**Kick-off: pipe flange welding station**

Pipe shops that make spools for water and process plants still weld slip-on flanges by hand. They want a station that turns the spool and makes both fillets at the flange, outside and inside, with two mechanised MAG torches. We are a small firm and build to order, about 30 a year. Each customer has a different hall and pipe mix, so one station must be set for all sizes without new parts.

- Work: pipe DN50 to DN600 (60.3 to 610 mm outside), up to 3.5 m long, with EN 1092-1 type 01 PN6 flanges at one or both ends. An overhead crane loads it. Each pipe support carries 15 kN.
- Turning: 3.3 kN m for spools with off-centre branches, up to 1.9 rpm, and steady at 0.2 rpm.
- Torches: 500 A each. The outside holder carries 10 kg, the inside one 3 kg. The outside torch moves at 2 m/min or more horizontally and 0.7 m/min vertically, and weaves 20 mm wide at 60 cycles a minute.
- Space: a bay of 9 by 4 m on level concrete, with everything in its working position. Total mass with a DN300 spool: under 4.5 t.
- Connections: 400 V three-phase fused at 100 A, the hall's gas main, S300 wire spools.
- Environment: two shifts, 5 to 40 °C, grinding dust and spatter.
- Safety: electrical equipment to IEC 60204-1, with a stop button wherever someone works.
- Cost: 55,000 euros to build, without the welding power sources.

We have a fabrication shop with machining, sheet work, welding and painting. Local suppliers offer castings, forgings, mouldings, gear cutting, grinding, anodising, circuit boards and the usual catalogue drives and guides.

## Design

**Turn the pipe, and from where**

The brief asks for a turning spool. I hold the torches still, so both fillets stay in an easy position.

Driven rollers would be the cheapest way to turn it. On DN300, 3.3 kN m is 3,300 / 0.162 = 20 kN at the surface. With 30 kN of pipe on the rollers and friction of 0.3 I get about 11 kN, so they slip. A chuck drives the pipe, and two idle roller trolleys carry it.

The torch carrier could stand in line with the pipe and reach in from its end. That needs 1.1 m of headstock, 3.5 m of pipe, 3.5 m of arm travel and a 1.8 m carriage: 9.9 m in a 9 m bay. A portal over the pipe stands in the crane's way. I choose a column and arm on a carriage, on its own track beside the pipe. For loading, the column swings by 90 degrees.

The mass limit rules out a solid bed: 6.5 by 0.7 by 0.1 m of steel weighs 3.6 t alone. Bought 9 kg/m light rail on sleepers and hollow beams does the work, anchored to the concrete.

**Grip, torque and current**

The chuck is a 775 mm faceplate on a toothed slewing bearing. Three stepped jaws take 60 to 340 mm on the nose and 340 to 620 mm on the first step. PN6 flanges above DN450 exceed that, so a second step takes 620 to 760 mm. It reaches out over the screws' ends when the jaws are wide open. A bevel crown wheel joins their Tr28x5 screws, so one socket spanner, put on from outside, centres the work. To hold 3.3 kN m on a 440 mm flange at friction 0.3, each jaw must press with 3,300 / 0.22 / 0.3 / 3 = 17 kN. At 30 % screw efficiency the three ask for about 133 N m at the spanner, which a man with a long bar can give. The smallest PN6 flange on the second step measures 645 mm and needs 3,300 / 0.3225 / 0.3 / 3 = 11.4 kN a jaw, or about 90 N m at the spanner, and no more belongs on it there. At 128 mm above the screw this tilts the jaw with 1.5 kN m, just as 17 kN does at 88 mm on the first step.

A 1.5 kW gearmotor gives 460 N m at 14 rpm. Through 17 to 126 teeth that is 3.4 kN m at 1.9 rpm. The tooth force is 3,300 / 0.315 = 10.5 kN. On a pinion of module 5, with 46 mm of its width in mesh, that makes about 150 MPa at the root, half of C45's yield point of about 300 MPa. But losses and drag raise the force to 11.9 kN, and an off-centre spool reverses it at each turn. So fatigue at the notched root and on the flanks is to be worked out; if it governs, the pinion must be hardened. The pinion has its own 6310 bearing, so the gearbox shaft doesn't carry that force on an overhang.

Weld current must not cross the slewing bearing's balls. Each torch has a 50 by 40 mm brush, rated at 600 A, on the faceplate's back: 500 A over 20 cm² is 25 A/cm². Copper straps join the jaws to the plate.

**Heights for every pipe**

The inside torch welds at the bottom of the bore, about 850 mm above the floor, and its hand slide shifts that by only 25 mm each way. So the pipe comes to the torch: the chuck's axis lifts from 865 to 1,235 mm.

The trolleys follow. Their 250 mm rollers stand 127 to 290 mm from the middle, and a 25 kN screw jack lifts them by 300 mm. At the lowest setting a 60 mm pipe lies at 864 mm and a 610 mm pipe at 1,093 mm. Under 15 kN and the 610 mm pipe, with the rollers widest, each roller takes 15 / (2 × 0.74) = 10.1 kN of its 15 kN rating. On a 60 mm pipe, with the rollers closest, it would be 13.1 kN. The jack rises 1 mm per turn, which at 20 % efficiency needs about 12 N m, or 105 N on the handle.

Trolleys, column swing and inside torch all move by hand. They are set once per job, and motors there would spend the budget on seconds.

**Column, arm and head**

The column is a 250 by 8 mm square tube on a slewing ring. A cone-pointed screw locks it. Someone pushing 200 N at the control panel, 2.5 m out with its boom straight, puts 2 kN on that screw. Clamping with 5 kN at friction 0.3 would hold 1.5 kN, so the cone has to carry it. Before the swing the arm goes up, so that its tail passes over the power sources.

The saddle climbs two size 25 profile rails on a Tr32x6 screw. Its lead angle of 3.8 degrees locks itself, and the screw hangs from its upper bearings, so the load keeps it in tension. A ball screw would be quicker, but would rest on its brake. The drive turns it at 140 rpm, which is 14 mm/s, and is rated at 12 kN. Saddle, arm and head weigh about 2.4 kN by my estimate. A safety nut runs unloaded below the working nut.

The arm is a 180 by 100 by 5 mm tube. At full reach it stands out 1.1 m, and a 300 N head 0.5 m ahead of its end sags by about 0.16 mm. A 400 W servo with a 50 to 1 reducer moves it by rack and pinion at 120 mm/s. The outside torch's wire spool rides on the arm with its feeder, so the wire's path between them never changes length. The inside torch's feeder sits on the column under the boom, where one with its own spool would take 200 mm spools only. So its S300 spool hangs in a like cover on the column's left side, and a short liner leads the wire to the feeder.

Three like aluminium modules do the fine work: height, across the seam, and weave. Each has a stepper and a ball screw of 10 mm lead, and the weave reaches 100 mm/s. Twenty millimetres at 60 cycles a minute peaks at π × 20 = 63 mm/s. A ball screw runs back under load, so the upright module has a brake.

The carriage rolls on 140 mm wheels. Its drive gives 55 N m, or 780 N at the rail, against some 250 N of rolling resistance. Hooks reach under the rail heads, in case a swinging spool catches the arm.

**How thirty a year are made**

Thirty sets don't repay casting patterns. Frames are S235 plate, laser-cut and welded, and sawn hollow section. Seats for rings, rails and bearings are milled or bored after welding, because the seams pull them. Wheels, pins and pivots are turned, torch carriers milled from aluminium and anodised, and the cabinet and control box folded from 2 mm sheet. Gearmotors, guides, screws, rollers and welding kit are bought.

Two power sources at 35 A and the drives draw about 85 A. A 5 × 35 mm² cable with insulation for 90 °C brings this through a drag chain between the rails, together with gas, weld returns and signals. Two smaller chains serve lift and arm. The control panel hangs on a jointed boom with its cables inside. With the boom straight, box, joints and tubes make about 1.4 kN m at the root by my estimate, which is 17 kN on each of two needle bearings 84 mm apart, rated at 72 kN.

Tracks and headstock go down first, and the chuck is built up on its slide from the front. The trolleys follow, then the carriage, column, saddle and arm, welding kit and boom. For service the hooks unbolt and the carriage lifts off, and the coolers slide out sideways.

**Check against the brief**

- Pipe sizes: met, bare ends from 60 to 620 mm and PN6 flanges up to the 755 mm of DN600. The inside torch reaches only the open end, so a spool with two flanges is turned round and held by a flange. At DN50, with the pipe at the inside torch's height, the outside torch's travel ends some 25 mm too high, so its barrel is pushed down in the clamp.
- Length: met, up to 4.4 m.
- 15 kN per support: met at the rollers and jack by calculation; the complete trolley is to be load-tested.
- 3.3 kN m: **missed** at the drive: 3 % is left for losses, but gear mesh and sealed ring take about 5 %, and the idle rollers, at 2 % of the 40 kN on them, drag with 250 N m on a 610 mm pipe. That asks for 3,550 / 0.95 × 17 / 126 = 504 N m, so the gearmotor must give about 550; the drag is to be measured. Whether the gearbox bears that, or a larger one must find room behind the bearing plate, is to be worked out. The jaws pass it on from about 440 mm of grip if friction reaches 0.3, which is to be tested. Smaller grips pass on less, and an off-centre spool that slips swings down. A driver on the faceplate must hold it by a flange hole, or by a lug tacked to a bare pipe; its strength, and that of the tacks on lug or flange, is to be worked out.
- Speed: 1.9 rpm met. At 0.2 rpm the motor turns at about 150 rpm with little air from its fan; its heating at full torque is to be worked out and tested, and it may need a fan with its own motor.
- Torch moves: met, 6 m/min along, 7.2 across and 0.84 up. Weave met.
- 500 A, and holders for 10 and 3 kg: to be tested. So is the inside torch in small bores.
- Bay: met, about 7.9 by 3.6 m. Mass: about 4.0 t estimated, to be weighed.
- Supply: met, 85 A. In PVC, 25 mm² bears about 88 A in free air at 40 °C, so the 100 A fuse wouldn't protect it. With insulation for 90 °C, 35 mm² bears 158 A at 30 °C. At 40 °C and bunched with the two weld returns that leaves 158 × 0.91 × 0.7 = 101 A. Five cores of 10 mm make a bundle of 27 mm, and with a 3 mm sheath 33 mm, for which the chain has room. But it bends the cable at 185 mm, 5.6 times its thickness, and many chain cables ask for 7.5 times, or 250 mm. Whether one can be bought that bears this, or the chain needs a wider bend, is to be worked out. As 101 A is barely over the fuse's 100 A, the heating in the full chain is to be tested; if it is too high, the weld returns must lie apart. Gas main: met. S300 spools: met for both torches.
- Dust and heat: the cabinet has a sealed door and filtered air; to be tested over two shifts at 40 °C. The lift screws, profile rails and arm rack lie open to grinding dust and spatter, and need covers.
- Stops: met at panel, pendant, cabinet and headstock. **Missed** at the trolleys, which have no button of their own. The way from their handwheels to the nearest one is to be tested, as is IEC 60204-1. People work there, so each trolley needs a stop button, with a cable that follows it; the cable's run along the track is to be worked out.
- Cost: not costed; parts and shop hours must be added up against the 55,000 euros before release. Light rail, welded plate, catalogue drives and the hand-set axes serve it.

**What the model still lacks**

The model that follows has none of these four changes yet: the stronger gearmotor for turning, the driver on the faceplate, the trolleys' stop buttons, and the covers for screws, rails and rack. All four must be in before its release, as the brief holds for every station.

design.py (build123d, millimetres) builds the pieces and their assembly, and ends with product, the parts list, where each made piece names the folder of its shop programs. Its other words: bodies: what moves as one, the first standing still; joins: how the copies of a body hold; joints: a tree, each at 0 in the pose drawn; stops: copies that meet at the end of a range; loops: pins that close a linkage; couples: gears, screws, belts and cables; cables: drawn only; order: each copy with the way it comes from, and how far; show: about six seconds of the product at work; stands: false if it is held, hung or bolted down; mounted: what a wall, door or bench holds; carries: the load of its use; yearly: how many are made in a year; spec: the ratings, loads, sizes and flows of such a product; drives: what moves each axis; tools: tool points with their payload. Part 1 of 6:

FILE: design.py
"""Pipe flange welding station: a column-and-arm carriage with two MAG torches, a lifting chuck and two roller trolleys."""
import math
from contextlib import contextmanager
from types import SimpleNamespace as Sizes

from build123d import *


def grid(dx, dy, x=0, y=0):
    return [(x + i * dx / 2, y + j * dy / 2) for i in (-1, 1) for j in (-1, 1)]


def row(pitch, count, y=0, x=0):
    return [(x + (k - (count - 1) / 2) * pitch, y) for k in range(count)]


def polar(radius, angle):
    return radius * math.cos(math.radians(angle)), radius * math.sin(math.radians(angle))


def ring(circle, count, start=0):
    return [polar(circle / 2, start + 360 * k / count) for k in range(count)]


# ---------------------------------------------------------------- standards
PITCH = {3: 0.5, 4: 0.7, 5: 0.8, 6: 1, 8: 1.25, 10: 1.5, 12: 1.75, 16: 2, 20: 2.5}  # ISO 261
CLEAR = {3: 3.4, 4: 4.5, 5: 5.5, 6: 6.6, 8: 9, 10: 11, 12: 13.5, 16: 17.5, 20: 21}  # ISO 273
SINK = {5: (10, 6), 6: (11, 7), 8: (15, 9), 10: (18, 11), 12: (20, 13), 16: (26, 17)}  # counterbore: across, deep
ROOT_FILLET = ((0, 0.36), (0.08, 0.2), (0.3, 0.06))  # what an ISO 53 hob leaves in a pinion, in modules: above the root, beside the flank
KEYS = {14: (5, 2), 20: (6, 2.5), 25: (8, 3), 42: (12, 3)}  # DIN 6885 by shaft: width, height above the shaft
RAIL = Sizes(h=63.5, foot=63.5, toe=6, head=32, crown=17, web=6)  # light rail 9 kg/m, GB/T 11264
GUIDE25 = Sizes(w=23, h=22, waist=16.6, pitch=60, hole=7, head=11, sink=9, top=40, gap=5.5, block=48, long=84, steel=58, holes=grid(35, 35), thread=6, deep=8)
GUIDE20 = Sizes(w=20, h=17.5, waist=14.6, pitch=60, hole=6, head=9.5, sink=8.5, top=30, gap=4.6, block=44, long=77.5, steel=50.5, holes=grid(36, 32), thread=5, deep=7)
SCREW32 = Sizes(d=32, lead=6, nut=50, long=90, flange=80, thick=12, flats=62, holes=ring(65, 4, 45), bolt=8)  # Tr32x6, ISO 2904: at 3.8 degrees it locks itself
SAFETY_NUT = Sizes(long=35, gap=2, pins=row(41, 2), pin=5, deep=8)
SCREW12 = Sizes(d=12, lead=10, nut=24, long=40, flange=40, thick=10, flats=30, holes=row(32, 2), bolt=4)
SPACING_LEAD = Sizes(d=20, lead=4, nut=36, long=40, journal=14, pin=5, lug=20)  # Tr20x4, ISO 2904
JAW_LEAD = Sizes(d=28, lead=5, nut=44, long=45, journal=22, pin=8, lug=40, thread=230, tail=20)  # Tr28x5, ISO 2904
NEMA23 = Sizes(side=56.4, long=56, holes=grid(47.14, 47.14), pilot=38.1, flange=5, shaft=8, out=21, brake=36)
FYTB40 = Sizes(bolts=row(143.5, 2), bolt=12, boss=92, base=14, deep=38.5, ring=52, long=54)
BALL_6310, NEEDLES = Sizes(bore=50, race=80, d=110, long=27, seat=110.02, float=1), Sizes(d=68, long=20, seat=67.95, sunk=0.5)  # ISO 15; HK 6020, ISO 3245
OLDHAM = Sizes(d=55, long=78, hub=30, key=25)
GUK25 = Sizes(bore=25, pitch=1.5, d=38, h=10.5)  # self-locking bearing nut
SMALL_WASHER, LARGE_WASHER = Sizes(bore=8.4, d=16, t=1.6), Sizes(bore=10.5, d=28, t=4)  # ISO 7089 M8, DIN 6340 M10
END_WASHER = Sizes(bore=10.5, d=38, t=6)
HAT_RAIL = Sizes(w=35, base=27, h=7.5, t=1, long=290, bolts=row(250, 2))  # EN 60715
BUFFER = Sizes(d=25, h=20)
SENSOR = Sizes(d=8, pitch=1, long=50, gap=14)  # gap: to its target when the buffer is met, which is 6 after it has tripped
HINGE = Sizes(d=12, long=60, pin=7, lift=22, ring=1)
CAM_LOCK = Sizes(d=19, flats=16, long=20, head=23, high=2.5, plug=13, cam=45, wide=16, grip=20.2)
CONDUIT = Sizes(d=20, thread=25, pitch=1.5)  # EN 60423
DOWEL_SEAT, STOP_SEAT, CROWN_SEAT, DOWEL_SLIP = 7.97, 11.97, 19.97, 8.03  # tight seats for parallel pins of 8, 12 and 20, and an easy one
SMALL_SEAT, BEARING_SEAT = 21.99, 51.98  # tight seats for bearings 608, and for 6205 and 7205
TIGHT, RUNNING = 0.09, 0.16  # turned fits, across; a bush closes by about 0.08 as it is pressed in
PILOT, LEAD_IN, SPIGOT_H = 0.1, 0.6, 2.5  # play of a spigot, chamfer of a seat, height of a gearbox's spigot
EDGE_BREAK = 0.3  # on the cut edges of deck, headstock, faceplate and doors; the other pieces' edges are dressed by hand before painting
RING_SEAT, BLOCK_SEAT = 2, 0.5  # milled after welding, under slewing rings and guide blocks
# Worm gearmotors, NMRV pattern with IEC B14 motors: a is the centre distance, e the half length, g the motor's flange, hub the hollow shaft's length.
TRAVEL_DRIVE = Sizes(a=50, e=60, w=85, g=90, hub=92, spigot=70, bore=25, holes=ring(85, 4, 45), bolt=8, d=138, long=270, box=108, ratio=100)
LIFT_DRIVE = Sizes(a=63, e=72, w=104, g=115, hub=112, spigot=80, bore=25, holes=ring(95, 4, 45), bolt=8, d=156, long=315, box=124, ratio=10)
HOIST_DRIVE = Sizes(**{**vars(LIFT_DRIVE), "bore": 20, "ratio": 20})  # its bore of 25 has a keyed reducing sleeve, which is drawn as part of it
TURN_DRIVE = Sizes(a=110, e=128, w=144, g=160, hub=155, spigot=130, bore=42, holes=ring(165, 4, 45), bolt=10, d=174, long=380, box=124, ratio=100)
SERVO = Sizes(side=60, gear=100, motor=115, flange=90, holes=ring(100, 4, 45), pilot=80, shaft=20, out=40, ratio=50)  # size 80 planetary reducer

# ---------------------------------------------------------------- tracks
TRACK_START, TRACK_LONG, GAUGE, SLEEPER_T = -850, 6500, 600, 10
SLEEPER_Y, SLEEPER_ANCHORS = [-560, *range(-230, 6500, 950)], row(320, 2)
TROUGH = Sizes(starts=(-250, 3520), long=3000, half=62, leg=50, wall=4, floor=6)  # the cables leave between its two lengths
TRAVEL_CHAIN = Sizes(pitch=100, h=66, w=116, bend=6, fixed=6, moving=21, hinges=31, bolts=row(70, 2), y=3590)
CLEAT = Sizes(w=150, t=30, off=110, bolts=row(132, 2))  # cable clamps beyond both ends of that chain
PIPE_X, PIPE_Z, PIPE_GAUGE, PIPE_TRACK_LONG = 1320, 1010, 750, 5000
BEAM_W, BEAM_H, TIE = 140, 100, 80
TIE_Y = range(-275, 4100, 1080)
END_TIE_Y, CLIP_X, STOP_Z, STOP_T = -610, 44, 110, 15
BEAM_TOP, FOOT_ANCHOR = SLEEPER_T + BEAM_H, (BEAM_W / 2 + 38, 0)

# ---------------------------------------------------------------- carriage
DECK = Sizes(w=1000, long=1800, t=15, top=250, skirt=150, plate=12)
DECK_UNDER = DECK.top - DECK.t
WHEEL = Sizes(d=140, flange=160, hub=70, pin=-41, pin_d=8, play=3)  # play: from each flange to its rail
AXLE_D, AXLE_Y, AXLE_LONG, SIDE_X = 40, (265, 1535), 850, 338
AXLE_Z = SLEEPER_T + RAIL.h + WHEEL.d / 2
STUB = Sizes(d=TRAVEL_DRIVE.bore, seat=24.97, deep=40, pin=13, pin_d=6)
TORQUE_ARM = Sizes(long=115, t=10, bush=30, sleeve=16)
HOOK = Sizes(y=(70, 1730), reach=50, h=100, t=8, long=80, gap=3, bolts=row(44, 2, 76), hole=15)  # gap: under the rail's head
HOOK_Z = SLEEPER_T + RAIL.h - RAIL.crown - HOOK.gap - HOOK.t
RIB_Y, TOW_T = (480, 1000), 10
TRAVEL_SENSOR = (GAUGE / 2, -105)  # in the end plates
DECK_EARTH = (-260, 1395)
RETURN_WAY, CAP_WAY, FEEDER_WAY, GAS_WAY = (-215, 660), (95, -70), 1555, 960  # cable holes in deck, column cap and column
WAY_D, SMALL_WAY_D, SIDE_WAY = 56, 30, (1390, 192)
# Cables in the grommets that grip them, as place and diameter: in the cabinet's floor, back and sill, and in the carriage's rear plate
COLUMN_WAYS = [(13 * (k % 4) - 20, 13 * (k // 4) - 42, d) for k, d in enumerate((9, 8, 7, 7, 7, 10, 8, 11, 4, 4, 4, 4, 8, 5, 6, 6))]
FLOOR_WAYS = {"travel": (-10, 34, 10), "travel encoder": (-24, 26, 6), "front switch": (38, -28, 4), "rear switch": (-45, 10, 4)}
OUTLET_WAYS = {"source 1": (-10, 0, 16), "source 2": (10, 0, 16), "start 1": (-10, 14, 5), "start 2": (10, 14, 5), "earth": (0, -14, 10)}
SILL_WAYS = {"supply": (-26, -4, 33), "earth": (-6, 18, 10), "stop": (5, 22, 6), "signals": (8, 6, 12), "hoist": (22, 16, 10), "turn": (32, 2, 12)}
TRAILING_WAYS = {"gas": (-26, 16, 10), "return 1": (-6, 12, 20), "return 2": (18, 12, 20)}
# The same lines in the travel chain: across, toward the inside of its bend, and the lane in which they lie beside the trough
CHAIN_WAYS = {"supply": (-31, 0, -235), "gas": (-7, 14, -130), "return 1": (12, 12, 246), "return 2": (35, 12, 224),
              "earth": (-8, -14, 206), "stop": (2, -14, 196), "signals": (13, -14, 185), "hoist": (26, -14, 137), "turn": (39, -14, 124)}
TRAVEL_LINES = {name: d for name, (_, _, d) in {**SILL_WAYS, **TRAILING_WAYS}.items()}
HOSE_PACK, TORCH_LEAD = 34, 26  # 500 A, with water, gas and control cores
RACK = Sizes(x=-60, y=1060, w=840, long=640, leg=40, top=650, t=8)
KIT_X = (-250, 130)
SOURCE, COOLER = Sizes(w=330, h=620, long=560, feet=grid(160, 590)), Sizes(w=370, h=355, long=480, feet=grid(160, 510))
DOOR = Sizes(lip=22, gap=2, lock=65, hinges=60, swing=191.8, earth=150)
DOOR_LUG = Sizes(w=30, h=60, t=5, edge=1.5, ramp=15)
CABINET = Sizes(x=135, y=1420, w=700, h=1220, d=350, t=2, end=4, feet=grid(560, 200, 0, -190), inlet=(150, -270), outlet=(195, 35), hinge=1, lock=720, sill=230)
FRAME = Sizes(rim=19, gap=6, seal=8.5, wide=8)  # the cabinet's frame lies gap behind the door, and squeezes its seal
FAN = Sizes(side=120, t=38, holes=grid(105, 105))
FILTER = Sizes(side=204, cutout=177, front=10, deep=20, mat=12, bolts=grid(190, 190), z=(150, CABINET.h - CABINET.sill - 150))
PANEL = Sizes(w=620, h=910, t=4, y=725, z=22, studs=grid(580, 880))  # mounting plate
BOARD = Sizes(w=160, h=100, t=1.6, holes=row(75, 3, -45) + row(75, 3, 45), at=(190, -160), lift=10, terminals=42, supply=-55, inputs=30, pitch=22)
# Switchgear: width, height, depth, and where each stands on the mounting plate
SCREWED_GEAR = {"Inverter": (85, 180, 150, [(x, 335) for x in (-200, -95, 10, 115)]), "Servo drive": (50, 170, 160, [(210, 335)]),
                "Stepper driver": (34, 112, 76, [(x, 85) for x in (110, 165, 220)])}
CLIPPED_GEAR = {"Supply 24V": (60, 125, 115, [(-210, 85)]), "Supply 48V": (85, 125, 128, [(-100, 85)]),
                "Controller": (230, 100, 80, [(-170, -160)]), "Safety relay": (24, 100, 115, [(-38, -160)]), "Brake relay": (16, 80, 70, [(-14, -160)]),
                "Breaker": (108, 85, 72, [(-225, -360)]), "Contactor": (45, 80, 90, [(-125, -360), (-60, -360)]),
                "Terminal strip": (160, 110, 45, [(88, -360)]), "Source breaker": (54, 85, 72, [(260, -360), (202, -360)])}
SWITCHGEAR, HAT_RAILS = {**SCREWED_GEAR, **CLIPPED_GEAR}, [(-147, 85), (-147, -160), (-147, -360), (147, -360)]

# ---------------------------------------------------------------- column and lift
COLUMN = Sizes(x=-150, y=265, w=250, wall=8, top=1970)
SLEW = Sizes(od=440, race=340, bore=230, h=45, step=5, inner=ring(280, 8, 22.5), outer=ring(400, 12), swing=90, lift=100)
FOOT_T, FOOT_PILOT, CAP_T = 22, 3, 20
FOOT_TOP = DECK.top - RING_SEAT + SLEW.h + FOOT_T
LOCK = Sizes(r=255, angle=220, lug=70, pad=40, post=25, point=13, tip=9, deep=8, clear=1)
PAD_W, PAD_T, PAD_SHOULDER, SPACER_T, SLIDE_T, LONG_RAIL = 30, 10, 4, 40, 20, 1350
SLIDE_GAP = PAD_T + GUIDE25.top + SPACER_T
SCREW_OFF, BUFFER_OFF, BRACKET_T, LEDGE_T = 45, 70, 60, 25  # from the face that carries the rails
THRUST = Sizes(w=90, d=86, h=70, floor=12, pair=30, well=20, nose=8.3, cap=18, bolts=ring(66, 6, 30), dowels=row(66, 2))
TAIL = Sizes(w=104, d=70, h=20, bearing=15, float=5, bolts=row(78, 2), hole=10.5)
# Screw lifts: rails' distance, length and upper end, the blocks' and the nut's heights
LIFT = Sizes(gauge=180, rail=LONG_RAIL, top=COLUMN.top, blocks=(1030, 1280), nut=1140, range=(-360, 640))
HOIST = Sizes(gauge=500, rail=990, top=1555, blocks=(760, 1280), nut=1000, range=(-145, 225))
SPACER_END, BRACKET_BOLTS = 30, grid(90, 36, 0, BRACKET_T / 2)
BEVEL_Z, BEVEL_NECK, DRIVE_PLATE_T = 88, 80, 12
LIFT_SHAFT_Z = THRUST.h + BEVEL_Z  # above the cap
SADDLE_Y = COLUMN.y + COLUMN.w / 2 + SLIDE_GAP
SADDLE = Sizes(right=300, low=1365, top=1870, way=(50, 1695))
CHAIN = Sizes(pitch=65, h=60, w=90, bend=6, fixed=7, moving=15, hinges=16, bolts=row(44, 2))
CHAIN_SPAN, TRAVEL_SPAN = (chain.pitch / math.tan(math.pi / 2 / chain.bend) for chain in (CHAIN, TRAVEL_CHAIN))
LIFT_CHAIN = Sizes(x=15, y=205, z=1080, plate=10, bolts=grid(50, 250, 0, 65), inlet=1235)
CHAIN_POST = Sizes(w=80, low=1640, top=2150, strut=1760, outlet=1850)
FEEDER_Z, FEEDER_BOLTS, VALVE_Z, VALVE_BOLTS = 1340, grid(100, 310), 1090, row(120, 2, 50)
FEEDER_PLATE_T, FEEDER_PLATE_BOLTS = 15, [(-50, 1645), (50, 1645), (-50, 1240), (50, 1240)]
SPOOL_PLATE = Sizes(z=700, w=80, h=440, turn=30, bolts=grid(40, 400))  # turn: of the spool's cover, so that its outlet points up to the feeder

# ---------------------------------------------------------------- arm and head
ARM = Sizes(left=-755, right=675, z=1540, h=180, w=100, gauge=124, blocks=(-60, 200), range=(-390, 610), end=12, ways=(-675, 545), way=76)
ARM_FRONT = SADDLE_Y + SLIDE_T - BLOCK_SEAT + GUIDE25.top + PAD_T
ARM_Y = ARM_FRONT + ARM.w / 2
ARM_PINION = Sizes(x=107, z=1564, module=2, teeth=20, wide=22, hub=38, start=6, screw=24)
ARM_RACK = Sizes(teeth=168, before=100, h=20, wide=25, bolts=8)
ARM_BUFFER, ARM_SENSOR = (-80, -26), (-80, 43)  # from the arm's middle
TOP_BEAM = Sizes(left=-1030, low=1990, h=80)
ARM_CHAIN = Sizes(x=-16, y=550, hanger=30)
SPOOL = Sizes(x=-990, z=2240, cover=330, wide=130, bolts=ring(34, 3, 90), lid=100)
WIRE_FEED_X, WIRE_FEED_BOLTS = 605, grid(110, 60)
SENSOR_BOX = Sizes(w=32, h=120, d=20, z=120, ports=[(0, y) for y, _ in row(19, 6)])  # on the back of the front post
FINE = Sizes(long=250, w=90, h=85, wall=8, end=12, axis=54, table=93, slider=70, floor=72, stroke=150, mount=45, holes=grid(56, 56), rail=240)
FINE_END_BOLTS, FINE_BUFFER, FINE_SENSOR = [(-41, 14), (41, 14), (-41, 72), (41, 72)], (28.5, 54), (-28.5, 54)
HEAD = Sizes(t=10, height=1620, bar=1535, reach=140, y=700, cross=1745, weave=1640)
TORCH = Sizes(d=38, y=140, z=-104, off=44, tilt=35, tip=200)  # machine torch, 38 barrel

# ---------------------------------------------------------------- inside torch
SWING = Sizes(post=445, x=570, y=540, w=80, top=690, hub=56, disc=26, tail=65, long=430, h=100, feet=grid(60, 120))
INDEX = Sizes(z=11, mouth=9, tip=3, gap=2, wide=30, t=25, angles=(90, 180))  # conical seats in the rim of the swing pin's disc
HAND_SLIDE = Sizes(long=150, w=70, h=40, stroke=50, feet=grid(56, 56), x=470)

# ---------------------------------------------------------------- control boom
BOOM = Sizes(z=1862, links=(1270, 1030), angles=(-23, 67, -74), h=90, w=60, socket=120, plate=25, bolts=grid(150, 130, 0, -95))
KNUCKLE = Sizes(d=120, h=128, root=175, flat=44, axis=68, pin=60, bush=70, collar=3, seat=48, stop=50, catch=9, groove=26, way=32, bore=36, race=59.98)
ROOT_BEARING, ELBOW_BEARING, ROOT_WAY = 105, 52, -130
ROOT_SEAT, ROOT_WELL = 110, 66  # depth of the root cup's bearing seat, and the bore below it in which the cables turn
ROOT_SWING, ELBOW_SWING, BOX_SWING = 180, 270, 300
BEND = Sizes(back=90, down=95, w=90, edge=5)
ELBOW_STOP, DROP_RING = Sizes(d=25, long=80, r=85), Sizes(d=98, t=8, below=(24, 125))
DROP_D, COLLAR_T, COLLAR_GAP, SWIVEL_BOLTS = 80, 15, 0.6, ring(136, 4, 45)
BOX = Sizes(top=1620, w=450, h=550, d=180, t=2, end=8, hinge=-1, lock=490, sill=0)
SCREEN = Sizes(y=370, w=300, h=230, bolts=grid(280, 210))
BUTTONS, STOP_BUTTON = row(60, 5, 170), (150, 80)
BOX_TERMINALS = Sizes(w=240, h=50, d=40, y=70, x=-50, bolts=row(270, 2))
HANDLE = Sizes(w=400, drop=70, d=20, r=30, y=-60)
PENDANT = Sizes(w=200, h=155, d=70, drop=245, straps=row(50, 2, 50), strap=8, peg=8, magnet=1)

# ---------------------------------------------------------------- headstock, trolleys and work
HEADSTOCK = Sizes(w=960, d=500, y=4825, base=20, front=20, wall=8)
BASE_ANCHORS, BASE_EARTH = grid(HEADSTOCK.w + 70, 1120), (-440, -370)
STATION = Sizes(w=80, h=240, d=55, at=(-170, 1080))  # stop and jog buttons on the headstock's side
CHEEK = Sizes(w=150, d=250, x=390, low=290, top=1345)
CHUCK = Sizes(d=775, t=27, skin=1, plate=25, spacer=20, nose=135, jaws=(30, 150, 270), lug=345, lug_h=50, lug_bolts=row(40, 2))
BOSS = Sizes(d=160, h=62, wall=13, roof=4, bolts=ring(147, 3, 90))
CROWN = Sizes(module=3, teeth=30, pinion=15, wide=15, pin=20, hub=32, back=65, cross=56)  # bevel gears that turn the three jaw screws as one
STRAP_BOLTS, STRAP_LUG = ring(400, 3, 90), Sizes(w=24, t=4, long=45, d=16, x=10, z=78)
STRAP_LOOP = Sizes(splay=10, legs=(115, 220), bend=95)  # splay: of the faceplate's lug from the jaw's way; legs: from the jaw's lug and from that one
CHUCK_RING = Sizes(od=600, race=490, bore=380, h=60, step=10, inner=ring(430, 8, 22.5), outer=ring(550, 6), module=5, teeth=126)
CHUCK_PINION = Sizes(teeth=17, wide=48)
GUARD = Sizes(w=200, h=56, deep=125, t=2, low=440, bolts=row(166, 2, -415), r=332, foot=4, feet=(35, 145, 235, 305), screw=352)
PINION_DROP = CHUCK_RING.module * (CHUCK_RING.teeth + CHUCK_PINION.teeth) / 2
BRUSH = Sizes(long=50, wide=40, wall=3)  # its face on the faceplate, and its holder's wall
BRUSHES, BRUSH_BOLTS = [Rot(0, 0, angle) * Pos(0, 360) for angle in (-30, 30)], row(74, 2)
GIB = Sizes(start=70, long=290, w=35, h=25, lip=10, foot=12, bolts=row(60, 5, 22))
LUG_X, LEAD_Z = GIB.start + GIB.long, 32
JAW = Sizes(long=125, nose=50, w=60, h=100, step=140, tall=140, far=210, top=180, reach=240, gibs=85)  # far, top: the second step; reach: from tip to heel, over the lug
TROLLEY = Sizes(y=(2170, 3450), w=860, long=700, low=335, tube=50, side=308, axle=200, deck=400, table=490, t=25, guides=200, seat=4, lift=300, wide=210, load=15000)
SWEEP = Sizes(t=12, gap=10, side=5)  # gaps over and beside the rail's head
STAND = Sizes(x=165, long=140, w=110, h=60, cheek=12, near=127, gibs=GIB.start)
ROLLER_D, ROLLER_W = 250, 70
JACK = Sizes(h=80, axis=(45, 45), worm=90, wheel=450, feet=grid(135, 90), screw=30, lead=6, ratio=6)
PIPE = Sizes(d=323.9, wall=10, start=1020, flange=440, t=24, holes=ring(395, 12, 15), back=10, seams=(1050, 2100))  # DN300, EN 1092-1 type 01 PN6
CHUCK_Y = HEADSTOCK.y - SLIDE_GAP - SLIDE_T - CHEEK.d + RING_SEAT - CHUCK_RING.h - CHUCK.t
PIPE_LONG = CHUCK_Y - JAW.h - PIPE.start
ROLLER_Z = PIPE_Z - math.sqrt(((PIPE.d + ROLLER_D) / 2) ** 2 - STAND.x ** 2)
ROLLER_UP = ROLLER_Z - TROLLEY.table - TROLLEY.t - STAND.h

STEEL, SHEET, C45, ALLOY, ALUMINIUM, BRONZE = "mild steel S235", "steel DC01", "steel C45", "alloy steel 42CrMo4", "aluminium 6061-T6", "phosphor bronze"
WHITE, RED, GREY, PALE, DARK = "#e6e5e0 paint", "#cf3048 paint", "#6c707c paint", "#b4b6b6 paint", "#2a2b2e paint"
ANODISED, BLACKENED, BRIGHT = "anodised aluminium", "blackened steel", "bright steel"

# Turns that point a piece's z to one side; its y then points up.
FRONT = Location(Plane((0, 0, 0), (1, 0, 0), (0, -1, 0)))
BACK = Location(Plane((0, 0, 0), (-1, 0, 0), (0, 1, 0)))
RIGHT = Location(Plane((0, 0, 0), (0, 1, 0), (1, 0, 0)))
LEFT = Location(Plane((0, 0, 0), (0, -1, 0), (-1, 0, 0)))
DOWN, UP = Rot(180, 0, 0), Location()
SIDES = ((-1, LEFT), (1, RIGHT))
CUT = Mode.SUBTRACT


def level(z):
    return Pos(0, 0, z)


def spun(angle):
    return Rot(0, 0, angle)


# ================================================================ features; each adds to the part that is being built
def plate(w, h, t, r=0, at=(0, 0), face=UP, mode=Mode.ADD):
    with BuildSketch(Plane(face)) as sketch:
        with Locations(at):
            RectangleRounded(w, h, r) if r else Rectangle(w, h)
    extrude(sketch.sketch, t, dir=Plane(face).z_dir, mode=mode)


def outline(corners, t, face=UP, mode=Mode.ADD):
    """A prism on corners (x, y), or (x, y, radius) where they are rounded."""
    with BuildSketch(Plane(face)) as sketch:
        Polygon(*[c[:2] for c in corners], align=None)
        for x, y, radius in (c for c in corners if len(c) == 3):
            fillet(sketch.vertices().sort_by_distance((x, y, 0))[0], radius)
    extrude(sketch.sketch, t, dir=Plane(face).z_dir, mode=mode)


def both_sides(half):
    """The corners of an outline that is symmetric about its y axis."""
    return [*half, *[(-c[0], *c[1:]) for c in reversed(half)]]


def disc(d, z0, z1, at=((0, 0),), face=UP, mode=Mode.ADD):
    with Locations(*[face * Pos(x, y, (z0 + z1) / 2) for x, y in at]):
        Cylinder(d / 2, abs(z1 - z0), mode=mode)


def turned(corners, face=UP, mode=Mode.ADD):
    """A body of revolution on corners (radius, z), or (radius, z, edge radius)."""
    with BuildSketch(Plane(face * FRONT)) as sketch:
        Polygon(*[c[:2] for c in corners], align=None)
        for r, z, radius in (c for c in corners if len(c) == 3):
            fillet(sketch.vertices().sort_by_distance((r, z, 0))[0], radius)
    revolve(sketch.sketch, Axis(face.position, Plane(face).z_dir), mode=mode)


def box_tube(w, h, wall, long):
    """Cold-formed hollow section, EN 10219, along z."""
    plate(w, h, long, 2 * wall)
    plate(w - 2 * wall, h - 2 * wall, long, wall, mode=CUT)


def holes(d, at=((0, 0),), face=UP, depth=None):
    if depth:
        return disc(d, -depth, 0, at, face, CUT)
    with Locations(*[face * Pos(x, y) for x, y in at]):
        Hole(d / 2)


def seats(d, at=((0, 0),), face=UP, depth=None, lead_in=LEAD_IN):
    """Bores with a chamfered mouth."""
    holes(d, at, face, depth)
    for x, y in at:
        turned([(0, 0), (0, -lead_in), (d / 2, -lead_in), (d / 2 + lead_in, 0)], face * Pos(x, y), CUT)


def chamfered_bar(d, z0, z1):
    r = d / 2
    turned([(0, z0), (r - LEAD_IN, z0), (r, z0 + LEAD_IN), (r, z1 - LEAD_IN), (r - LEAD_IN, z1), (0, z1)])


def tapped(d, at, face, depth):
    """Blind threads, with three pitches of core hole under them."""
    holes(d, at, face, depth)
    holes(round(d - PITCH[d] + 0.01, 1), at, face, depth + 3 * PITCH[d])


def counterbored(d, at, face):
    holes(CLEAR[d], at, face)
    holes(SINK[d][0], at, face, SINK[d][1])


def slot(long, wide, depth, face, mode=CUT):
    with BuildSketch(Plane(face)) as sketch:
        SlotOverall(long, wide, rotation=90)
    extrude(sketch.sketch, depth, dir=-Plane(face).z_dir, mode=mode)


def stop_groove(start, swing, face, pin=12, deep=KNUCKLE.catch + 1):
    """The arc in which a stop pin runs."""
    with BuildSketch(Plane(face)) as sketch:
        SlotArc(Edge.make_circle(KNUCKLE.stop, start_angle=start + 0.5, end_angle=start + swing - 0.5), pin + 1)
    extrude(sketch.sketch, deep, dir=-Plane(face).z_dir, mode=CUT)


def keyed_bore(d, z0, z1, face=UP):
    disc(d, z0, z1, face=face, mode=CUT)
    plate(d / 2 + KEYS[d][1] + 0.3, KEYS[d][0], z1 - z0, at=((d / 2 + KEYS[d][1] + 0.3) / 2, 0), face=face * level(z0), mode=CUT)


def gear(module, teeth, wide, face=UP):
    """Involute spur teeth of 20 degrees, the first one on +x, with 0.08 modules of backlash."""
    pitch = module * teeth / 2
    base, root, tip = pitch * math.cos(math.radians(20)), pitch - 1.25 * module, pitch + module
    involute = lambda r: math.tan(math.acos(base / r)) - math.acos(base / r)
    half = lambda r: math.degrees((math.pi / 2 - 0.08) / teeth + involute(pitch) - involute(max(r, base)))
    start, steps = max(root, base), 4 if teeth < 40 else 2
    flank = [(root + up * module, half(root) + math.degrees(out * module / root)) for up, out in ROOT_FILLET if root < base]
    flank += [(r, half(r)) for r in (start + (tip - start) * k / steps for k in range(steps + 1))]
    flanks = [(r, -angle) for r, angle in flank] + flank[::-1]
    outline([polar(r, angle + 360 * k / teeth) for k in range(teeth) for r, angle in flanks], wide, face)


# ================================================================ the list of pieces, filled by @made and @bought
PIECES = {}


def title(make):
    words = [w.upper().replace("X", "x") if any(c.isdigit() for c in w) else w for w in make.__name__.split("_")[1:]]
    return " ".join([words[0].capitalize(), *words[1:]])


def listed(**entry):
    def enter(make):
        PIECES[title(make)] = entry if "bought" in entry else {"folder": make.__name__[5:], **entry}
        return make
    return enter


def made(material, finish):
    return listed(material=material, finish=finish)


def bought(name, material, finish, grams, **more):
    return listed(bought=name, material=material, finish=finish, grams=grams, **more)


def spot(at, x=0, y=0, z=0):
    return [round(v, 3) for v in (at * Pos(x, y, z)).position]


def axis(at):
    return [round(v, 6) for v in Plane(at).z_dir]


def threads(d, at, face, depth, male=False, pitch=None):
    return [{"male": male, "d": d, "pitch": pitch or PITCH[d], "from": spot(face, x, y), "to": spot(face, x, y, -depth)} for x, y in at]


def stud(d, long, pitch=None):
    return threads(d, [(0, 0)], UP, long, True, pitch)


def rail_holes(guide, long):
    return row(guide.pitch, int((long - 16) // guide.pitch) + 1)


# ================================================================ tracks
@made(STEEL, PALE)
def make_sleeper():
    with BuildPart() as p:
        plate(GAUGE + 90, 120, SLEEPER_T, 5)
        holes(18, SLEEPER_ANCHORS)
    return p.part


@made(STEEL, GREY)
def make_trough_angle():
    with BuildPart() as p:
        outline([(0, 0), (TROUGH.leg, 0), (TROUGH.leg, TROUGH.wall), (TROUGH.wall, TROUGH.wall), (TROUGH.wall, TROUGH.leg), (0, TROUGH.leg)], TROUGH.long)
    return p.part


def chain_end_threads():
    """For the travel chain's anchor, whose outer pin lies over the origin, and for the cable clamp beyond it."""
    holes(6, TRAVEL_CHAIN.bolts, Pos(0, TRAVEL_CHAIN.pitch / 2))
    holes(6, CLEAT.bolts, Pos(0, -CLEAT.off))


@made(STEEL, GREY)
def make_trough_floor():
    start, head = TROUGH.starts[1] - TRAVEL_CHAIN.y, CLEAT.w / 2 + 5
    with BuildPart() as p:
        outline(both_sides([(head, -CLEAT.off - CLEAT.t, 8), (head, start - 10), (TROUGH.half, start - 10), (TROUGH.half, start + TROUGH.long)]), TROUGH.floor)
        chain_end_threads()
    return p.part


@made(STEEL, GREY)
def make_track_foot():
    with BuildPart() as p:
        plate(BEAM_W + 80, 120, SLEEPER_T, 5, (30, 0))
        holes(18, [FOOT_ANCHOR])
    return p.part


@made(STEEL, GREY)
def make_track_beam():
    with BuildPart() as p:
        box_tube(BEAM_W, BEAM_H, 8, PIPE_TRACK_LONG)
        holes(8, [(s * CLIP_X, y - TRACK_START) for y in TIE_Y for s in (-1, 1)], Pos(0, BEAM_H / 2) * BACK, 9)
    return p.part


@made(STEEL, GREY)
def make_track_tie():
    with BuildPart() as p:
        box_tube(TIE, TIE, 4, PIPE_GAUGE - BEAM_W)
    return p.part


@made(STEEL, GREY)
def make_end_stop():
    with BuildPart() as p:
        plate(80, STOP_Z + 40, STOP_T, 8, (0, (STOP_Z + 40) / 2))
        holes(6, [(0, STOP_Z)])
    return p.part


# ================================================================ carriage
CABINET_AT = Pos(CABINET.x, CABINET.y, DECK.top) * spun(180)


@made(STEEL, GREY)
def make_deck():
    with BuildPart() as p:
        plate(DECK.w, DECK.long - 2 * DECK.plate, DECK.t, at=(0, DECK.long / 2))
        holes(12, SLEW.inner, Pos(COLUMN.x, COLUMN.y))
        holes(200, face=Pos(COLUMN.x, COLUMN.y))  # cables into the column
        seats(SLEW.race + 2 * PILOT, face=Pos(COLUMN.x, COLUMN.y, DECK.t), depth=RING_SEAT)
        holes(10, SWING.feet, Pos(SWING.post, SWING.y))
        for x in KIT_X:
            holes(8, COOLER.feet, Pos(x, RACK.y))
        holes(8, CABINET.feet, CABINET_AT)
        holes(110, [CABINET.inlet], CABINET_AT)
        holes(WAY_D, [RETURN_WAY])
    return p.part


@made(STEEL, GREY)
def make_deck_end():
    half, eye = DECK.w / 2, 48
    with BuildPart() as p:
        outline(both_sides([(half, -DECK.skirt), (half, -2 * eye), (half + 92, -2 * eye, eye - 1), (half + 92, 0, eye - 1)]), DECK.plate)
        holes(50, row(DECK.w + 90, 2, -eye))  # lifting eyes
        holes(96, row(422, 3, -DECK.skirt / 2))
        holes(SENSOR.d, [TRAVEL_SENSOR])
    return p.part


def axle_seats(places, height):
    """Slots, open below, that take the axles, and the threads of their bearing units."""
    for x in places:
        slot(2 * height + AXLE_D + 6, AXLE_D + 6, DECK.plate, Pos(x, -height, DECK.plate))
        holes(FYTB40.bolt, FYTB40.bolts, Pos(x, 0))


@made(STEEL, GREY)
def make_deck_side():
    low, high = DECK.top - DECK.skirt - AXLE_Z, DECK_UNDER - AXLE_Z
    with BuildPart() as p:
        plate(DECK.long - 2 * DECK.plate, high - low, DECK.plate, at=(0, (high + low) / 2))
        axle_seats([y - DECK.long / 2 for y in AXLE_Y], -low)
        holes(WAY_D, [(SIDE_WAY[0] - DECK.long / 2, SIDE_WAY[1] - AXLE_Z)], Rot(0, 180, 0))
        for y in HOOK.y:
            holes(10, HOOK.bolts, Pos(y - DECK.long / 2, HOOK_Z - AXLE_Z))
    return p.part


@made(STEEL, GREY)
def make_deck_rib():
    with BuildPart() as p:
        plate(2 * SIDE_X, 125, DECK.plate, at=(0, -62.5))
        plate(290, 78, DECK.plate, 20, (-105, -50), mode=CUT)  # cable way
    return p.part


HOOK_FACE = Rot(0, -90, 0)


@made(STEEL, GREY)
def make_rail_hook():  # reaches under the rail's head against tipping; it is set in its wide holes, and taken off to lift the carriage
    with BuildPart() as p:
        outline([(0, 0), (HOOK.reach, 0), (HOOK.reach, HOOK.t), (HOOK.t, HOOK.t), (HOOK.t, HOOK.h), (0, HOOK.h)], HOOK.long, level(-HOOK.long / 2))
        holes(HOOK.hole, HOOK.bolts, HOOK_FACE)
    return p.part


@made(STEEL, GREY)
def make_torque_plate():  # the gearbox rides on the axle, and leans on the carriage through this arm and its rubber bush
    with BuildPart() as p:
        outline([(-48, -48, 14), (45, -48, 14), (TORQUE_ARM.long + 26, -24, 18), (TORQUE_ARM.long + 26, 24, 18), (45, 48, 14), (-48, 48, 14)], TORQUE_ARM.t)
        seats(TRAVEL_DRIVE.spigot + PILOT, face=DOWN)
        seats(TORQUE_ARM.bush, [(TORQUE_ARM.long, 0)], DOWN)
        holes(CLEAR[8], TRAVEL_DRIVE.holes)
    return p.part


TRAVEL_DRIVE_X = (AXLE_LONG + TRAVEL_DRIVE.hub) / 2
TORQUE_POST = TRAVEL_DRIVE_X - (TRAVEL_DRIVE.w + TORQUE_ARM.t + TORQUE_ARM.sleeve) / 2 - SIDE_X - DECK.plate


@made(STEEL, GREY)
def make_torque_post():
    with BuildPart() as p:
        disc(TORQUE_ARM.bush, 0, TORQUE_POST)
        tapped(10, [(0, 0)], level(TORQUE_POST), 18)
    return p.part


TOW_Y = TRAVEL_CHAIN.y + (TRAVEL_CHAIN.fixed - TRAVEL_CHAIN.moving) * TRAVEL_CHAIN.pitch  # the chain's last pin
TOW_Z = SLEEPER_T + TROUGH.floor + TRAVEL_CHAIN.h / 2 + TRAVEL_SPAN
TOW_ENDS = (-CLEAT.off - CLEAT.t, 0.8 * TRAVEL_CHAIN.pitch)


@made(STEEL, GREY)
def make_tow_plate():  # the travel chain's moving end hangs under it
    with BuildPart() as p:
        outline(both_sides([(CLEAT.w / 2 + 5, y) for y in TOW_ENDS]), TOW_T)
        chain_end_threads()
    return p.part


@made(STEEL, GREY)
def make_tow_cheek():
    (near, far), top = [TOW_Y + y - DECK.long for y in TOW_ENDS], TOW_Z + TRAVEL_CHAIN.h / 2 + TOW_T
    with BuildPart() as p:
        outline([(0, DECK.top - DECK.skirt + 10), (40, DECK.top - DECK.skirt + 10, 20), (far, top - 50, 20), (far, top), (near, top), (0, DECK.top - 10)], TOW_T)
    return p.part


@made(C45, BLACKENED)
def make_wheel():
    bore, hub, tread, flange, inner = AXLE_D / 2 + 0.01, WHEEL.hub / 2, WHEEL.d / 2, WHEEL.flange / 2, -RAIL.head / 2 - WHEEL.play
    with BuildPart() as p:
        turned([(bore + 1, -52), (hub - 1, -52), (hub, -51), (hub, -30), (flange - 2, -30), (flange, -28), (flange, inner - 2), (flange - 2, inner), (tread, inner),
                (tread, 20), (tread - 2, 22), (bore + 1, 22), (bore, 21), (bore, -51)])
        holes(WHEEL.pin_d, face=level(WHEEL.pin) * FRONT)
    return p.part


def axle(long, gauge):
    chamfered_bar(AXLE_D, -long / 2, long / 2)
    holes(WHEEL.pin_d, [(0, s * (gauge / 2 + WHEEL.pin)) for s in (-1, 1)], FRONT)


@made(ALLOY, BRIGHT)
def make_idle_axle():
    with BuildPart() as p:
        axle(AXLE_LONG, GAUGE)
    return p.part


STUB_AT = DOWN * level(AXLE_LONG / 2)


@made(ALLOY, BRIGHT)
def make_drive_axle():
    with BuildPart() as p:
        axle(AXLE_LONG, GAUGE)
        holes(STUB.seat, face=STUB_AT, depth=STUB.deep + 2)
        holes(STUB.pin_d, face=STUB_AT * level(-STUB.pin) * FRONT)
    return p.part


STUB_KEY = Pos(STUB.d / 2, 0, TRAVEL_DRIVE.hub / 2 - 10) * RIGHT


@made(ALLOY, BRIGHT)
def make_drive_stub():  # of ground bar, pressed and pinned into the axle, which is too long for the lathe
    with BuildPart() as p:
        chamfered_bar(STUB.d, -STUB.deep, TRAVEL_DRIVE.hub - 1)
        slot(40, 8, 4, STUB_KEY)
        holes(STUB.pin_d, face=level(-STUB.pin) * FRONT)
        tapped(10, [(0, 0)], level(TRAVEL_DRIVE.hub - 1), 24)
    return p.part


@made(STEEL, WHITE)
def make_rack_leg():
    with BuildPart() as p:
        box_tube(RACK.leg, RACK.leg, 3, RACK.top - RACK.t - DECK.top)
        holes(6, face=Pos(0, RACK.leg / 2, 40) * BACK, depth=4)  # vent
    return p.part


@made(STEEL, WHITE)
def make_rack_rail():
    with BuildPart() as p:
        box_tube(20, 30, 2, RACK.w - 2 * RACK.leg)
        holes(6, face=Pos(10, 0, 40) * RIGHT, depth=3)  # vent
    return p.part


@made(STEEL, WHITE)
def make_rack_shelf():
    with BuildPart() as p:
        plate(RACK.w + 10, RACK.long + 10, RACK.t, 8)
        for x in KIT_X:
            holes(8, SOURCE.feet, Pos(x - RACK.x, 0))
    return p.part


# ================================================================ cabinet and control box
def folded_u(w, h, deep, t):
    """A sheet on z = 0 with both sides folded up, inner radius t."""
    half = w / 2
    outline([(half, deep), (half, 0, 2 * t), (-half, 0, 2 * t), (-half, deep), (t - half, deep), (t - half, t, t), (half - t, t, t), (half - t, deep)], h, BACK)


def case_end(case):
    outline(both_sides([(case.w / 2 - case.t, -case.d), (case.w / 2 - case.t, -case.t, case.t)]), case.end)


def door(case):
    """Its lips lap the shell's sides; two flats keep the lock's barrel from turning."""
    folded_u(case.w + HINGE.d + case.t, case.h - case.sill - DOOR.gap, DOOR.lip, case.t)
    with BuildSketch() as cutout:
        with Locations((case.hinge * (case.w / 2 - DOOR.lock), case.lock - case.sill - DOOR.gap)):
            Circle(CAM_LOCK.d / 2 + 0.2)
            Rectangle(CAM_LOCK.head, CAM_LOCK.flats + 0.4, mode=Mode.INTERSECT)
    extrude(cutout.sketch, case.t, mode=CUT)


ISOLATOR_AT = Pos(-CABINET.w / 2, 1050, 250) * Rot(0, -90, 0)


@made(SHEET, PALE)
def make_cabinet_shell():
    with BuildPart() as p:
        folded_u(CABINET.w, CABINET.h, CABINET.d, CABINET.t)
        holes(22.3, [(0, 0), (0, -120)], ISOLATOR_AT, CABINET.t)  # IEC 60947-5-1 panel holes
        holes(50, [CABINET.outlet])
    return p.part


@made(STEEL, PALE)
def make_cabinet_floor():
    with BuildPart() as p:
        case_end(CABINET)
        holes(CLEAR[8], CABINET.feet)
        holes(110, [CABINET.inlet])
    return p.part


@made(STEEL, PALE)
def make_cabinet_roof():
    with BuildPart() as p:
        case_end(CABINET)
    return p.part


SILL_WAY = (CABINET.x, TOW_Z - DECK.top)


@made(SHEET, PALE)
def make_cabinet_frame():  # the door seals on it, and swings clear above the travel chain
    low, high = CABINET.sill + DOOR.gap + FRAME.rim, CABINET.h - FRAME.rim
    with BuildPart() as p:
        plate(CABINET.w - 2 * CABINET.t, CABINET.h - 2 * CABINET.end, CABINET.t, at=(0, CABINET.h / 2))
        plate(CABINET.w - 2 * FRAME.rim, high - low, CABINET.t, 4, (0, (high + low) / 2), mode=CUT)
        holes(96, [SILL_WAY])
    return p.part


@made(SHEET, PALE)
def make_cabinet_door():
    with BuildPart() as p:
        door(CABINET)
        for z in FILTER.z:
            plate(FILTER.cutout, FILTER.cutout, CABINET.t, 1, (0, z), mode=CUT)
            holes(CLEAR[4], FILTER.bolts, Pos(0, z))
    return p.part


@made(STEEL, WHITE)
def make_door_lug():  # the lock's cam runs up its ramp and draws the door in; it is tacked with the door shut
    end, run = DOOR_LUG.h / 2, (DOOR_LUG.t - DOOR_LUG.edge) / math.tan(math.radians(DOOR_LUG.ramp))
    with BuildPart() as p:
        outline(both_sides([(end, 0), (end, DOOR_LUG.edge), (end - run, DOOR_LUG.t)]), DOOR_LUG.w, Pos(-DOOR_LUG.w / 2, 0) * RIGHT)
    return p.part


@made(STEEL, PALE)
def make_panel_boss():
    with BuildPart() as p:
        disc(25, 0, PANEL.z - CABINET.t)
        holes(6)
    return p.part


def ears(h):
    return [(0, -h / 2 - 8), (0, h / 2 + 8)]


@made("galvanised steel DX51D", "zinc steel")
def make_mounting_plate():
    with BuildPart() as p:
        plate(PANEL.w, PANEL.h, PANEL.t, 5)
        holes(CLEAR[6], PANEL.studs)
        for _, h, _, places in SCREWED_GEAR.values():
            holes(4, [(x, y + dy) for x, y in places for _, dy in ears(h)])
        for x, y in HAT_RAILS:
            holes(4, HAT_RAIL.bolts, Pos(x, y))
        holes(3, BOARD.holes, Pos(*BOARD.at))
    return p.part


@made("FR4", "green plastic")
def make_relay_board():
    with BuildPart() as p:
        plate(BOARD.w, BOARD.h, BOARD.t)
        holes(3.2, BOARD.holes)
    return p.part


@made(SHEET, WHITE)
def make_box_shell():
    with BuildPart() as p:
        folded_u(BOX.w, BOX.h, BOX.d, BOX.t)
        plate(SCREEN.w - 40, SCREEN.h - 40, BOX.t, 2, (0, SCREEN.y), mode=CUT)
        holes(CLEAR[4], SCREEN.bolts, Pos(0, SCREEN.y))
        holes(22.3, [*BUTTONS, STOP_BUTTON])  # IEC 60947-5-1 panel holes
    return p.part


@made(STEEL, WHITE)
def make_box_roof():
    with BuildPart() as p:
        case_end(BOX)
        middle = Pos(0, -BOX.d / 2)
        holes(60, face=middle)
        holes(6, SWIVEL_BOLTS, middle)
        holes(DOWEL_SEAT, [(KNUCKLE.stop, 0)], middle)
    return p.part


@made(STEEL, WHITE)
def make_box_floor():
    with BuildPart() as p:
        case_end(BOX)
        holes(CLEAR[8], row(HANDLE.w, 2, HANDLE.y - BOX.d / 2))
    return p.part


@made(SHEET, WHITE)
def make_box_door():
    with BuildPart() as p:
        door(BOX)
        along, up = p.edges().group_by(Axis.Y), p.edges().group_by(Axis.Z)
        fillet(along[0] + along[-1] + up[-1].filter_by(Axis.Y), EDGE_BREAK)
    return p.part


@made(STEEL, RED)
def make_box_handle():
    half = HANDLE.w / 2
    with BuildPart() as p:
        with BuildLine():
            FilletPolyline((-half, 0, 0), (-half, 0, -HANDLE.drop), (half, 0, -HANDLE.drop), (half, 0, 0), radius=HANDLE.r)
        with BuildSketch(Plane((-half, 0, 0))):
            Circle(HANDLE.d / 2)
        sweep()
        tapped(8, row(HANDLE.w, 2), UP, 18)
    return p.part


@made(STEEL, GREY)
def make_pendant_strap():
    long = PENDANT.drop - PENDANT.straps[0][1]
    with BuildPart() as p:
        outline(both_sides([(12, -long - 20, 8), (12, 0)]), PENDANT.strap)
        holes(PENDANT.peg + 0.3, [(0, -long)])
    return p.part


# ================================================================ column
@made(STEEL, GREY)
def make_lock_pad():  # it is tacked to the deck with the lock screw's cone in its seat
    shy = LOCK.clear * (LOCK.point - LOCK.tip) / LOCK.deep
    mouth, bore = (LOCK.point - shy) / 2, (LOCK.tip - shy) / 2
    with BuildPart() as p:
        turned([(bore, 0), (26.5, 0), (26.5, LOCK.pad - 1), (25.5, LOCK.pad), (mouth, LOCK.pad), (bore, LOCK.pad - LOCK.deep)])
    return p.part


@made(STEEL, GREY)
def make_slew_stop():
    with BuildPart() as p:
        disc(LOCK.post, 0, FOOT_TOP - DECK.top)
    return p.part


FOOT_CLAMPS = grid(190, 190)


@made(STEEL, WHITE)
def make_column_foot():  # it is faced after welding, which leaves a pilot for the slewing ring
    with BuildPart() as p:
        disc(SLEW.od, 0, FOOT_T)
        disc(SLEW.race + 2 * PILOT, -FOOT_PILOT, 0)
        plate(100, LOCK.lug, FOOT_T, 12, (LOCK.r - 25, 0), spun(LOCK.angle))
        holes(16, [polar(LOCK.r, LOCK.angle)])
        holes(CLEAR[16], SLEW.outer)
        holes(CLEAR[6], FOOT_CLAMPS)  # hold it on the mill
        holes(200)
    return p.part


@made(STEEL, WHITE)
def make_column_tube():
    front, right, wall = Pos(0, -COLUMN.w / 2, -FOOT_TOP) * FRONT, Pos(COLUMN.w / 2, LIFT_CHAIN.y - COLUMN.y, -FOOT_TOP) * RIGHT, COLUMN.wall + 1
    with BuildPart() as p:
        box_tube(COLUMN.w, COLUMN.w, COLUMN.wall, COLUMN.top - FOOT_TOP)
        holes(CLEAR[12], BOOM.bolts, front * Pos(0, BOOM.z), wall)
        holes(KNUCKLE.way, [(0, BOOM.z + ROOT_WAY)], front, wall)
        holes(8, FEEDER_PLATE_BOLTS, front, wall)
        holes(SMALL_WAY_D, [(0, FEEDER_WAY), (0, GAS_WAY)], front, wall)
        holes(8, SPOOL_PLATE.bolts, Pos(-COLUMN.w / 2, 0, SPOOL_PLATE.z - FOOT_TOP) * LEFT, wall)
        holes(8, LIFT_CHAIN.bolts, right * Pos(0, LIFT_CHAIN.z), wall)
        holes(WAY_D, [(0, LIFT_CHAIN.inlet)], right, wall)
    return p.part


@made(STEEL, WHITE)
def make_boom_backing():  # inside the column, it carries the threads for the boom's bracket
    with BuildPart() as p:
        plate(200, 170, 12, 12, (0, -95))
        holes(12, BOOM.bolts)
        holes(KNUCKLE.way, [(0, ROOT_WAY)])
    return p.part


@made(STEEL, WHITE)
def make_gusset():
    with BuildPart() as p:
        outline([(0, 0), (55, 0), (55, 50), (12, 135), (0, 135)], 12)
    return p.part


def lift_cap(lift, face):
    """The screw's passage and the holes for dowels, buffers and limit switch, in the plate above a screw lift."""
    slot(140, 36, CAP_T, face * Pos(0, SCREW_OFF + 52, CAP_T))
    holes(CLEAR[8], LIFT_DRIVE.holes, face * Pos(0, SCREW_OFF))
    holes(DOWEL_SLIP, THRUST.dowels, face * Pos(0, SCREW_OFF))
    holes(6, row(lift.gauge, 2, BUFFER_OFF), face)
    holes(SENSOR.d, [lift_sensor(lift)], face)


def lift_sensor(lift):
    return lift.gauge / 2 - 21, BUFFER_OFF - 6


@made(STEEL, WHITE)
def make_column_cap():
    deep = COLUMN.w + SLIDE_GAP + 4
    with BuildPart() as p:
        plate(COLUMN.w + 12, deep, CAP_T, 14, (0, (deep - COLUMN.w) / 2 - 6))
        lift_cap(LIFT, Pos(0, COLUMN.w / 2))
        holes(30, [CAP_WAY])
    return p.part


@made(STEEL, WHITE)
def make_drive_plate():
    with BuildPart() as p:
        outline(both_sides([(115, 0), (115, 255, 55)]), DRIVE_PLATE_T)
        holes(14, [(0, 238)])  # to hang it up for painting
        seats(LIFT_DRIVE.spigot + PILOT, [(0, LIFT_SHAFT_Z)], level(DRIVE_PLATE_T))
        holes(CLEAR[8], LIFT_DRIVE.holes, Pos(0, LIFT_SHAFT_Z))
    return p.part


def rail_pad(long):
    """Flat bar. The seats and shoulders of a pair are milled in one set-up, after welding."""
    plate(long, PAD_W, PAD_T + PAD_SHOULDER)
    plate(long, PAD_W, PAD_SHOULDER, at=(0, (GUIDE25.w - PAD_W) / 2), face=level(PAD_T), mode=CUT)
    holes(6, rail_holes(GUIDE25, long))


@made(STEEL, BRIGHT)
def make_rail_pad():
    with BuildPart() as p:
        rail_pad(LONG_RAIL)
    return p.part


def ledge(lift):
    outline(both_sides([(lift.gauge / 2 + 18, 0), (lift.gauge / 2 + 18, SLIDE_GAP - 3, 12)]), LEDGE_T)
    holes(44, [(0, SCREW_OFF)])
    holes(8, TAIL.bolts, Pos(0, SCREW_OFF))
    tapped(6, row(lift.gauge, 2, BUFFER_OFF), level(LEDGE_T), 14)
    holes(SENSOR.d, [lift_sensor(lift)])


@made(STEEL, WHITE)
def make_lift_ledge():
    with BuildPart() as p:
        ledge(LIFT)
    return p.part


@made(STEEL, BLACKENED)
def make_tail_housing():  # it finds its place under the ledge with the nut run down
    with BuildPart() as p:
        plate(TAIL.w, TAIL.d, TAIL.h)
        holes(30)
        holes(44, face=level(TAIL.h), depth=TAIL.bearing + 1.5)
        seats(BEARING_SEAT, face=level(TAIL.h), depth=TAIL.bearing)
        holes(TAIL.hole, TAIL.bolts)
    return p.part

@made(STEEL, BLACKENED)
def make_thrust_housing():
    well = level(THRUST.h - THRUST.well)
    with BuildPart() as p:
        plate(THRUST.w, THRUST.d, THRUST.h)
        holes(44)
        seats(LIFT_DRIVE.spigot + PILOT, face=level(THRUST.h), depth=THRUST.well)
        seats(BEARING_SEAT, face=well, depth=THRUST.h - THRUST.well - THRUST.floor)
        tapped(6, THRUST.bolts, well, 12)
        holes(DOWEL_SEAT, THRUST.dowels, DOWN, 10)
        holes(CLEAR[8], LIFT_DRIVE.holes)
    return p.part


@made(STEEL, BLACKENED)
def make_bearing_cap():  # its nose clamps the outer rings of the thrust pair
    with BuildPart() as p:
        turned([(22, 0), (25.3, 0), (25.9, LEAD_IN), (25.9, THRUST.nose), (39, THRUST.nose), (39, THRUST.cap), (22, THRUST.cap)])
        holes(CLEAR[6], THRUST.bolts)
    return p.part


COUPLING_START = BEVEL_NECK + 3  # from the screw's axis
CROSS_SHAFT = COLUMN.w / 2 + SCREW_OFF + (LIFT_DRIVE.w + LIFT_DRIVE.hub) / 2 - COUPLING_START - OLDHAM.long + OLDHAM.hub
CROSS_KEYS = {"Coupling key": (OLDHAM.key, OLDHAM.hub / 2 + 1), "Axle key": (40, CROSS_SHAFT - LIFT_DRIVE.hub / 2)}


@made(C45, BRIGHT)
def make_cross_shaft():
    with BuildPart() as p:
        chamfered_bar(LIFT_DRIVE.bore, 0, CROSS_SHAFT)
        for long, z in CROSS_KEYS.values():
            slot(long, 8, 4, Pos(LIFT_DRIVE.bore / 2, 0, z) * RIGHT)
    return p.part


SHAFT_CAP_T = 8


@made(STEEL, PALE)
def make_shaft_cap():
    with BuildPart() as p:
        plate(94, 94, SHAFT_CAP_T, 14)
        seats(LIFT_DRIVE.spigot + PILOT, face=DOWN, depth=5.5)  # takes the spigot, and clears the hollow shaft
        holes(CLEAR[8], LIFT_DRIVE.holes)
    return p.part


@made(STEEL, RED)
def make_chain_plate():
    with BuildPart() as p:
        plate(CHAIN.w + 8, 290, LIFT_CHAIN.plate, 6, (0, 65))
        holes(CLEAR[8], LIFT_CHAIN.bolts)
        holes(6, CHAIN.bolts, Pos(0, -CHAIN.pitch / 2))
        holes(WAY_D, [(0, LIFT_CHAIN.inlet - LIFT_CHAIN.z)])
    return p.part


@made(STEEL, RED)
def make_chain_duct():
    with BuildPart() as p:
        box_tube(CHAIN.h, CHAIN.w, 4, 90)
    return p.part


@made(STEEL, RED)
def make_feeder_plate():
    with BuildPart() as p:
        outline([(-85, 1110, 8), (75, 1110, 8), (75, 1510, 8), (-45, 1510, 8), (-45, 1600, 8), (75, 1600, 8), (75, 1675, 8), (-85, 1675, 8)], FEEDER_PLATE_T)
        counterbored(8, FEEDER_PLATE_BOLTS, level(FEEDER_PLATE_T))
        holes(6, FEEDER_BOLTS, Pos(0, FEEDER_Z))
        holes(6, VALVE_BOLTS, Pos(0, VALVE_Z))
    return p.part


@made(STEEL, RED)
def make_spool_plate():  # carries the inside torch's spool on the column's left side; the cover's screws are sunk in its back
    with BuildPart() as p:
        plate(SPOOL_PLATE.w, SPOOL_PLATE.h, FEEDER_PLATE_T, 8)
        counterbored(8, SPOOL_PLATE.bolts, level(FEEDER_PLATE_T))
        counterbored(6, SPOOL.bolts, spun(SPOOL_PLATE.turn) * Rot(0, 180, 0))
    return p.part


# ================================================================ saddle
def block_holes(lift, across):
    return [(x + dx, z + dz) for x in across for z in lift.blocks for dx, dz in GUIDE25.holes]


LIFT_HOLES = block_holes(LIFT, (COLUMN.x - LIFT.gauge / 2, COLUMN.x + LIFT.gauge / 2))
ARM_BLOCKS = [(x, ARM.z + s * ARM.gauge / 2) for s in (-1, 1) for x in ARM.blocks]
ARM_BLOCK_HOLES = [(x + dx, z + dz) for x, z in ARM_BLOCKS for dx, dz in GUIDE25.holes]


@made(STEEL, RED)
def make_saddle_plate():
    left, right, low = COLUMN.x - COLUMN.w / 2, COLUMN.x + COLUMN.w / 2, LIFT.blocks[0] - 45
    with BuildPart() as p:
        outline([(left, low, 12), (right, low, 12), (right, SADDLE.low, 40), (SADDLE.right, SADDLE.low, 12), (SADDLE.right, SADDLE.top, 12), (left, SADDLE.top, 12)], SLIDE_T)
        counterbored(6, [(x, -z) for x, z in LIFT_HOLES], DOWN)
        counterbored(6, ARM_BLOCK_HOLES, level(SLIDE_T))
        counterbored(12, [(x, -y) for x, y in BRACKET_BOLTS], Pos(COLUMN.x, LIFT.nut) * DOWN)
        for x, z in ARM_BLOCKS:
            plate(GUIDE25.steel + 18, GUIDE25.block + 4, BLOCK_SEAT, 9, (x, z), mode=CUT)
        seats(SERVO.pilot + 0.05, [(ARM_PINION.x, ARM_PINION.z)], level(SLIDE_T))
        holes(6, SERVO.holes, Pos(ARM_PINION.x, ARM_PINION.z))
        holes(WAY_D, [SADDLE.way])
    return p.part


def spacer(lift):
    """The two of a slide are faced in one set-up, after welding."""
    plate(55, lift.blocks[1] - lift.blocks[0] + 2 * SPACER_END, SPACER_T)
    holes(CLEAR[6], block_holes(lift, [0]), Pos(0, -sum(lift.blocks) / 2))


@made(STEEL, RED)
def make_lift_spacer():
    with BuildPart() as p:
        spacer(LIFT)
    return p.part


@made(STEEL, RED)
def make_nut_bracket():  # the nut finds its place in the wide bore before its screws are drawn tight
    with BuildPart() as p:
        plate(120, 80, BRACKET_T, at=(0, SLIDE_GAP - SCREW_OFF - 40))
        tapped(12, BRACKET_BOLTS, Pos(0, SLIDE_GAP - SCREW_OFF) * BACK, 26)
        holes(SCREW32.nut + 1)
        tapped(SCREW32.bolt, SCREW32.holes, DOWN, 16)
    return p.part


DOG_LEFT, DOG_RIGHT = ARM.left + BUFFER.h + ARM.range[1], ARM.right - BUFFER.h + ARM.range[0]


@made(STEEL, RED)
def make_arm_dog():
    with BuildPart() as p:
        plate(25, 20, DOG_RIGHT - DOG_LEFT)
    return p.part


@made(STEEL, RED)
def make_chain_strut():
    with BuildPart() as p:
        box_tube(60, CHAIN_POST.w, 4, SADDLE_Y - LIFT_CHAIN.y - CHAIN_POST.w / 2)
        holes(6, face=Pos(0, -CHAIN_POST.w / 2, 40) * FRONT, depth=5)  # vent
    return p.part


@made(STEEL, RED)
def make_chain_post():
    with BuildPart() as p:
        box_tube(CHAIN_POST.w, CHAIN_POST.w, 4, CHAIN_POST.top - CHAIN_POST.low)
        holes(WAY_D, face=Pos(0, CHAIN_POST.w / 2, CHAIN_POST.outlet - CHAIN_POST.low) * BACK, depth=5)  # cable way
    return p.part


@made(STEEL, RED)
def make_chain_tab():
    with BuildPart() as p:
        plate(64, 160, 10, 6, (0, 60))
        holes(6, CHAIN.bolts)
    return p.part


@made(STEEL, RED)
def make_chain_shelf():
    with BuildPart() as p:
        plate(260, 2 * (ARM_CHAIN.y - SADDLE_Y - SLIDE_T), 10, at=(-90, 0))
        holes(6, CHAIN.bolts, spun(90))
    return p.part
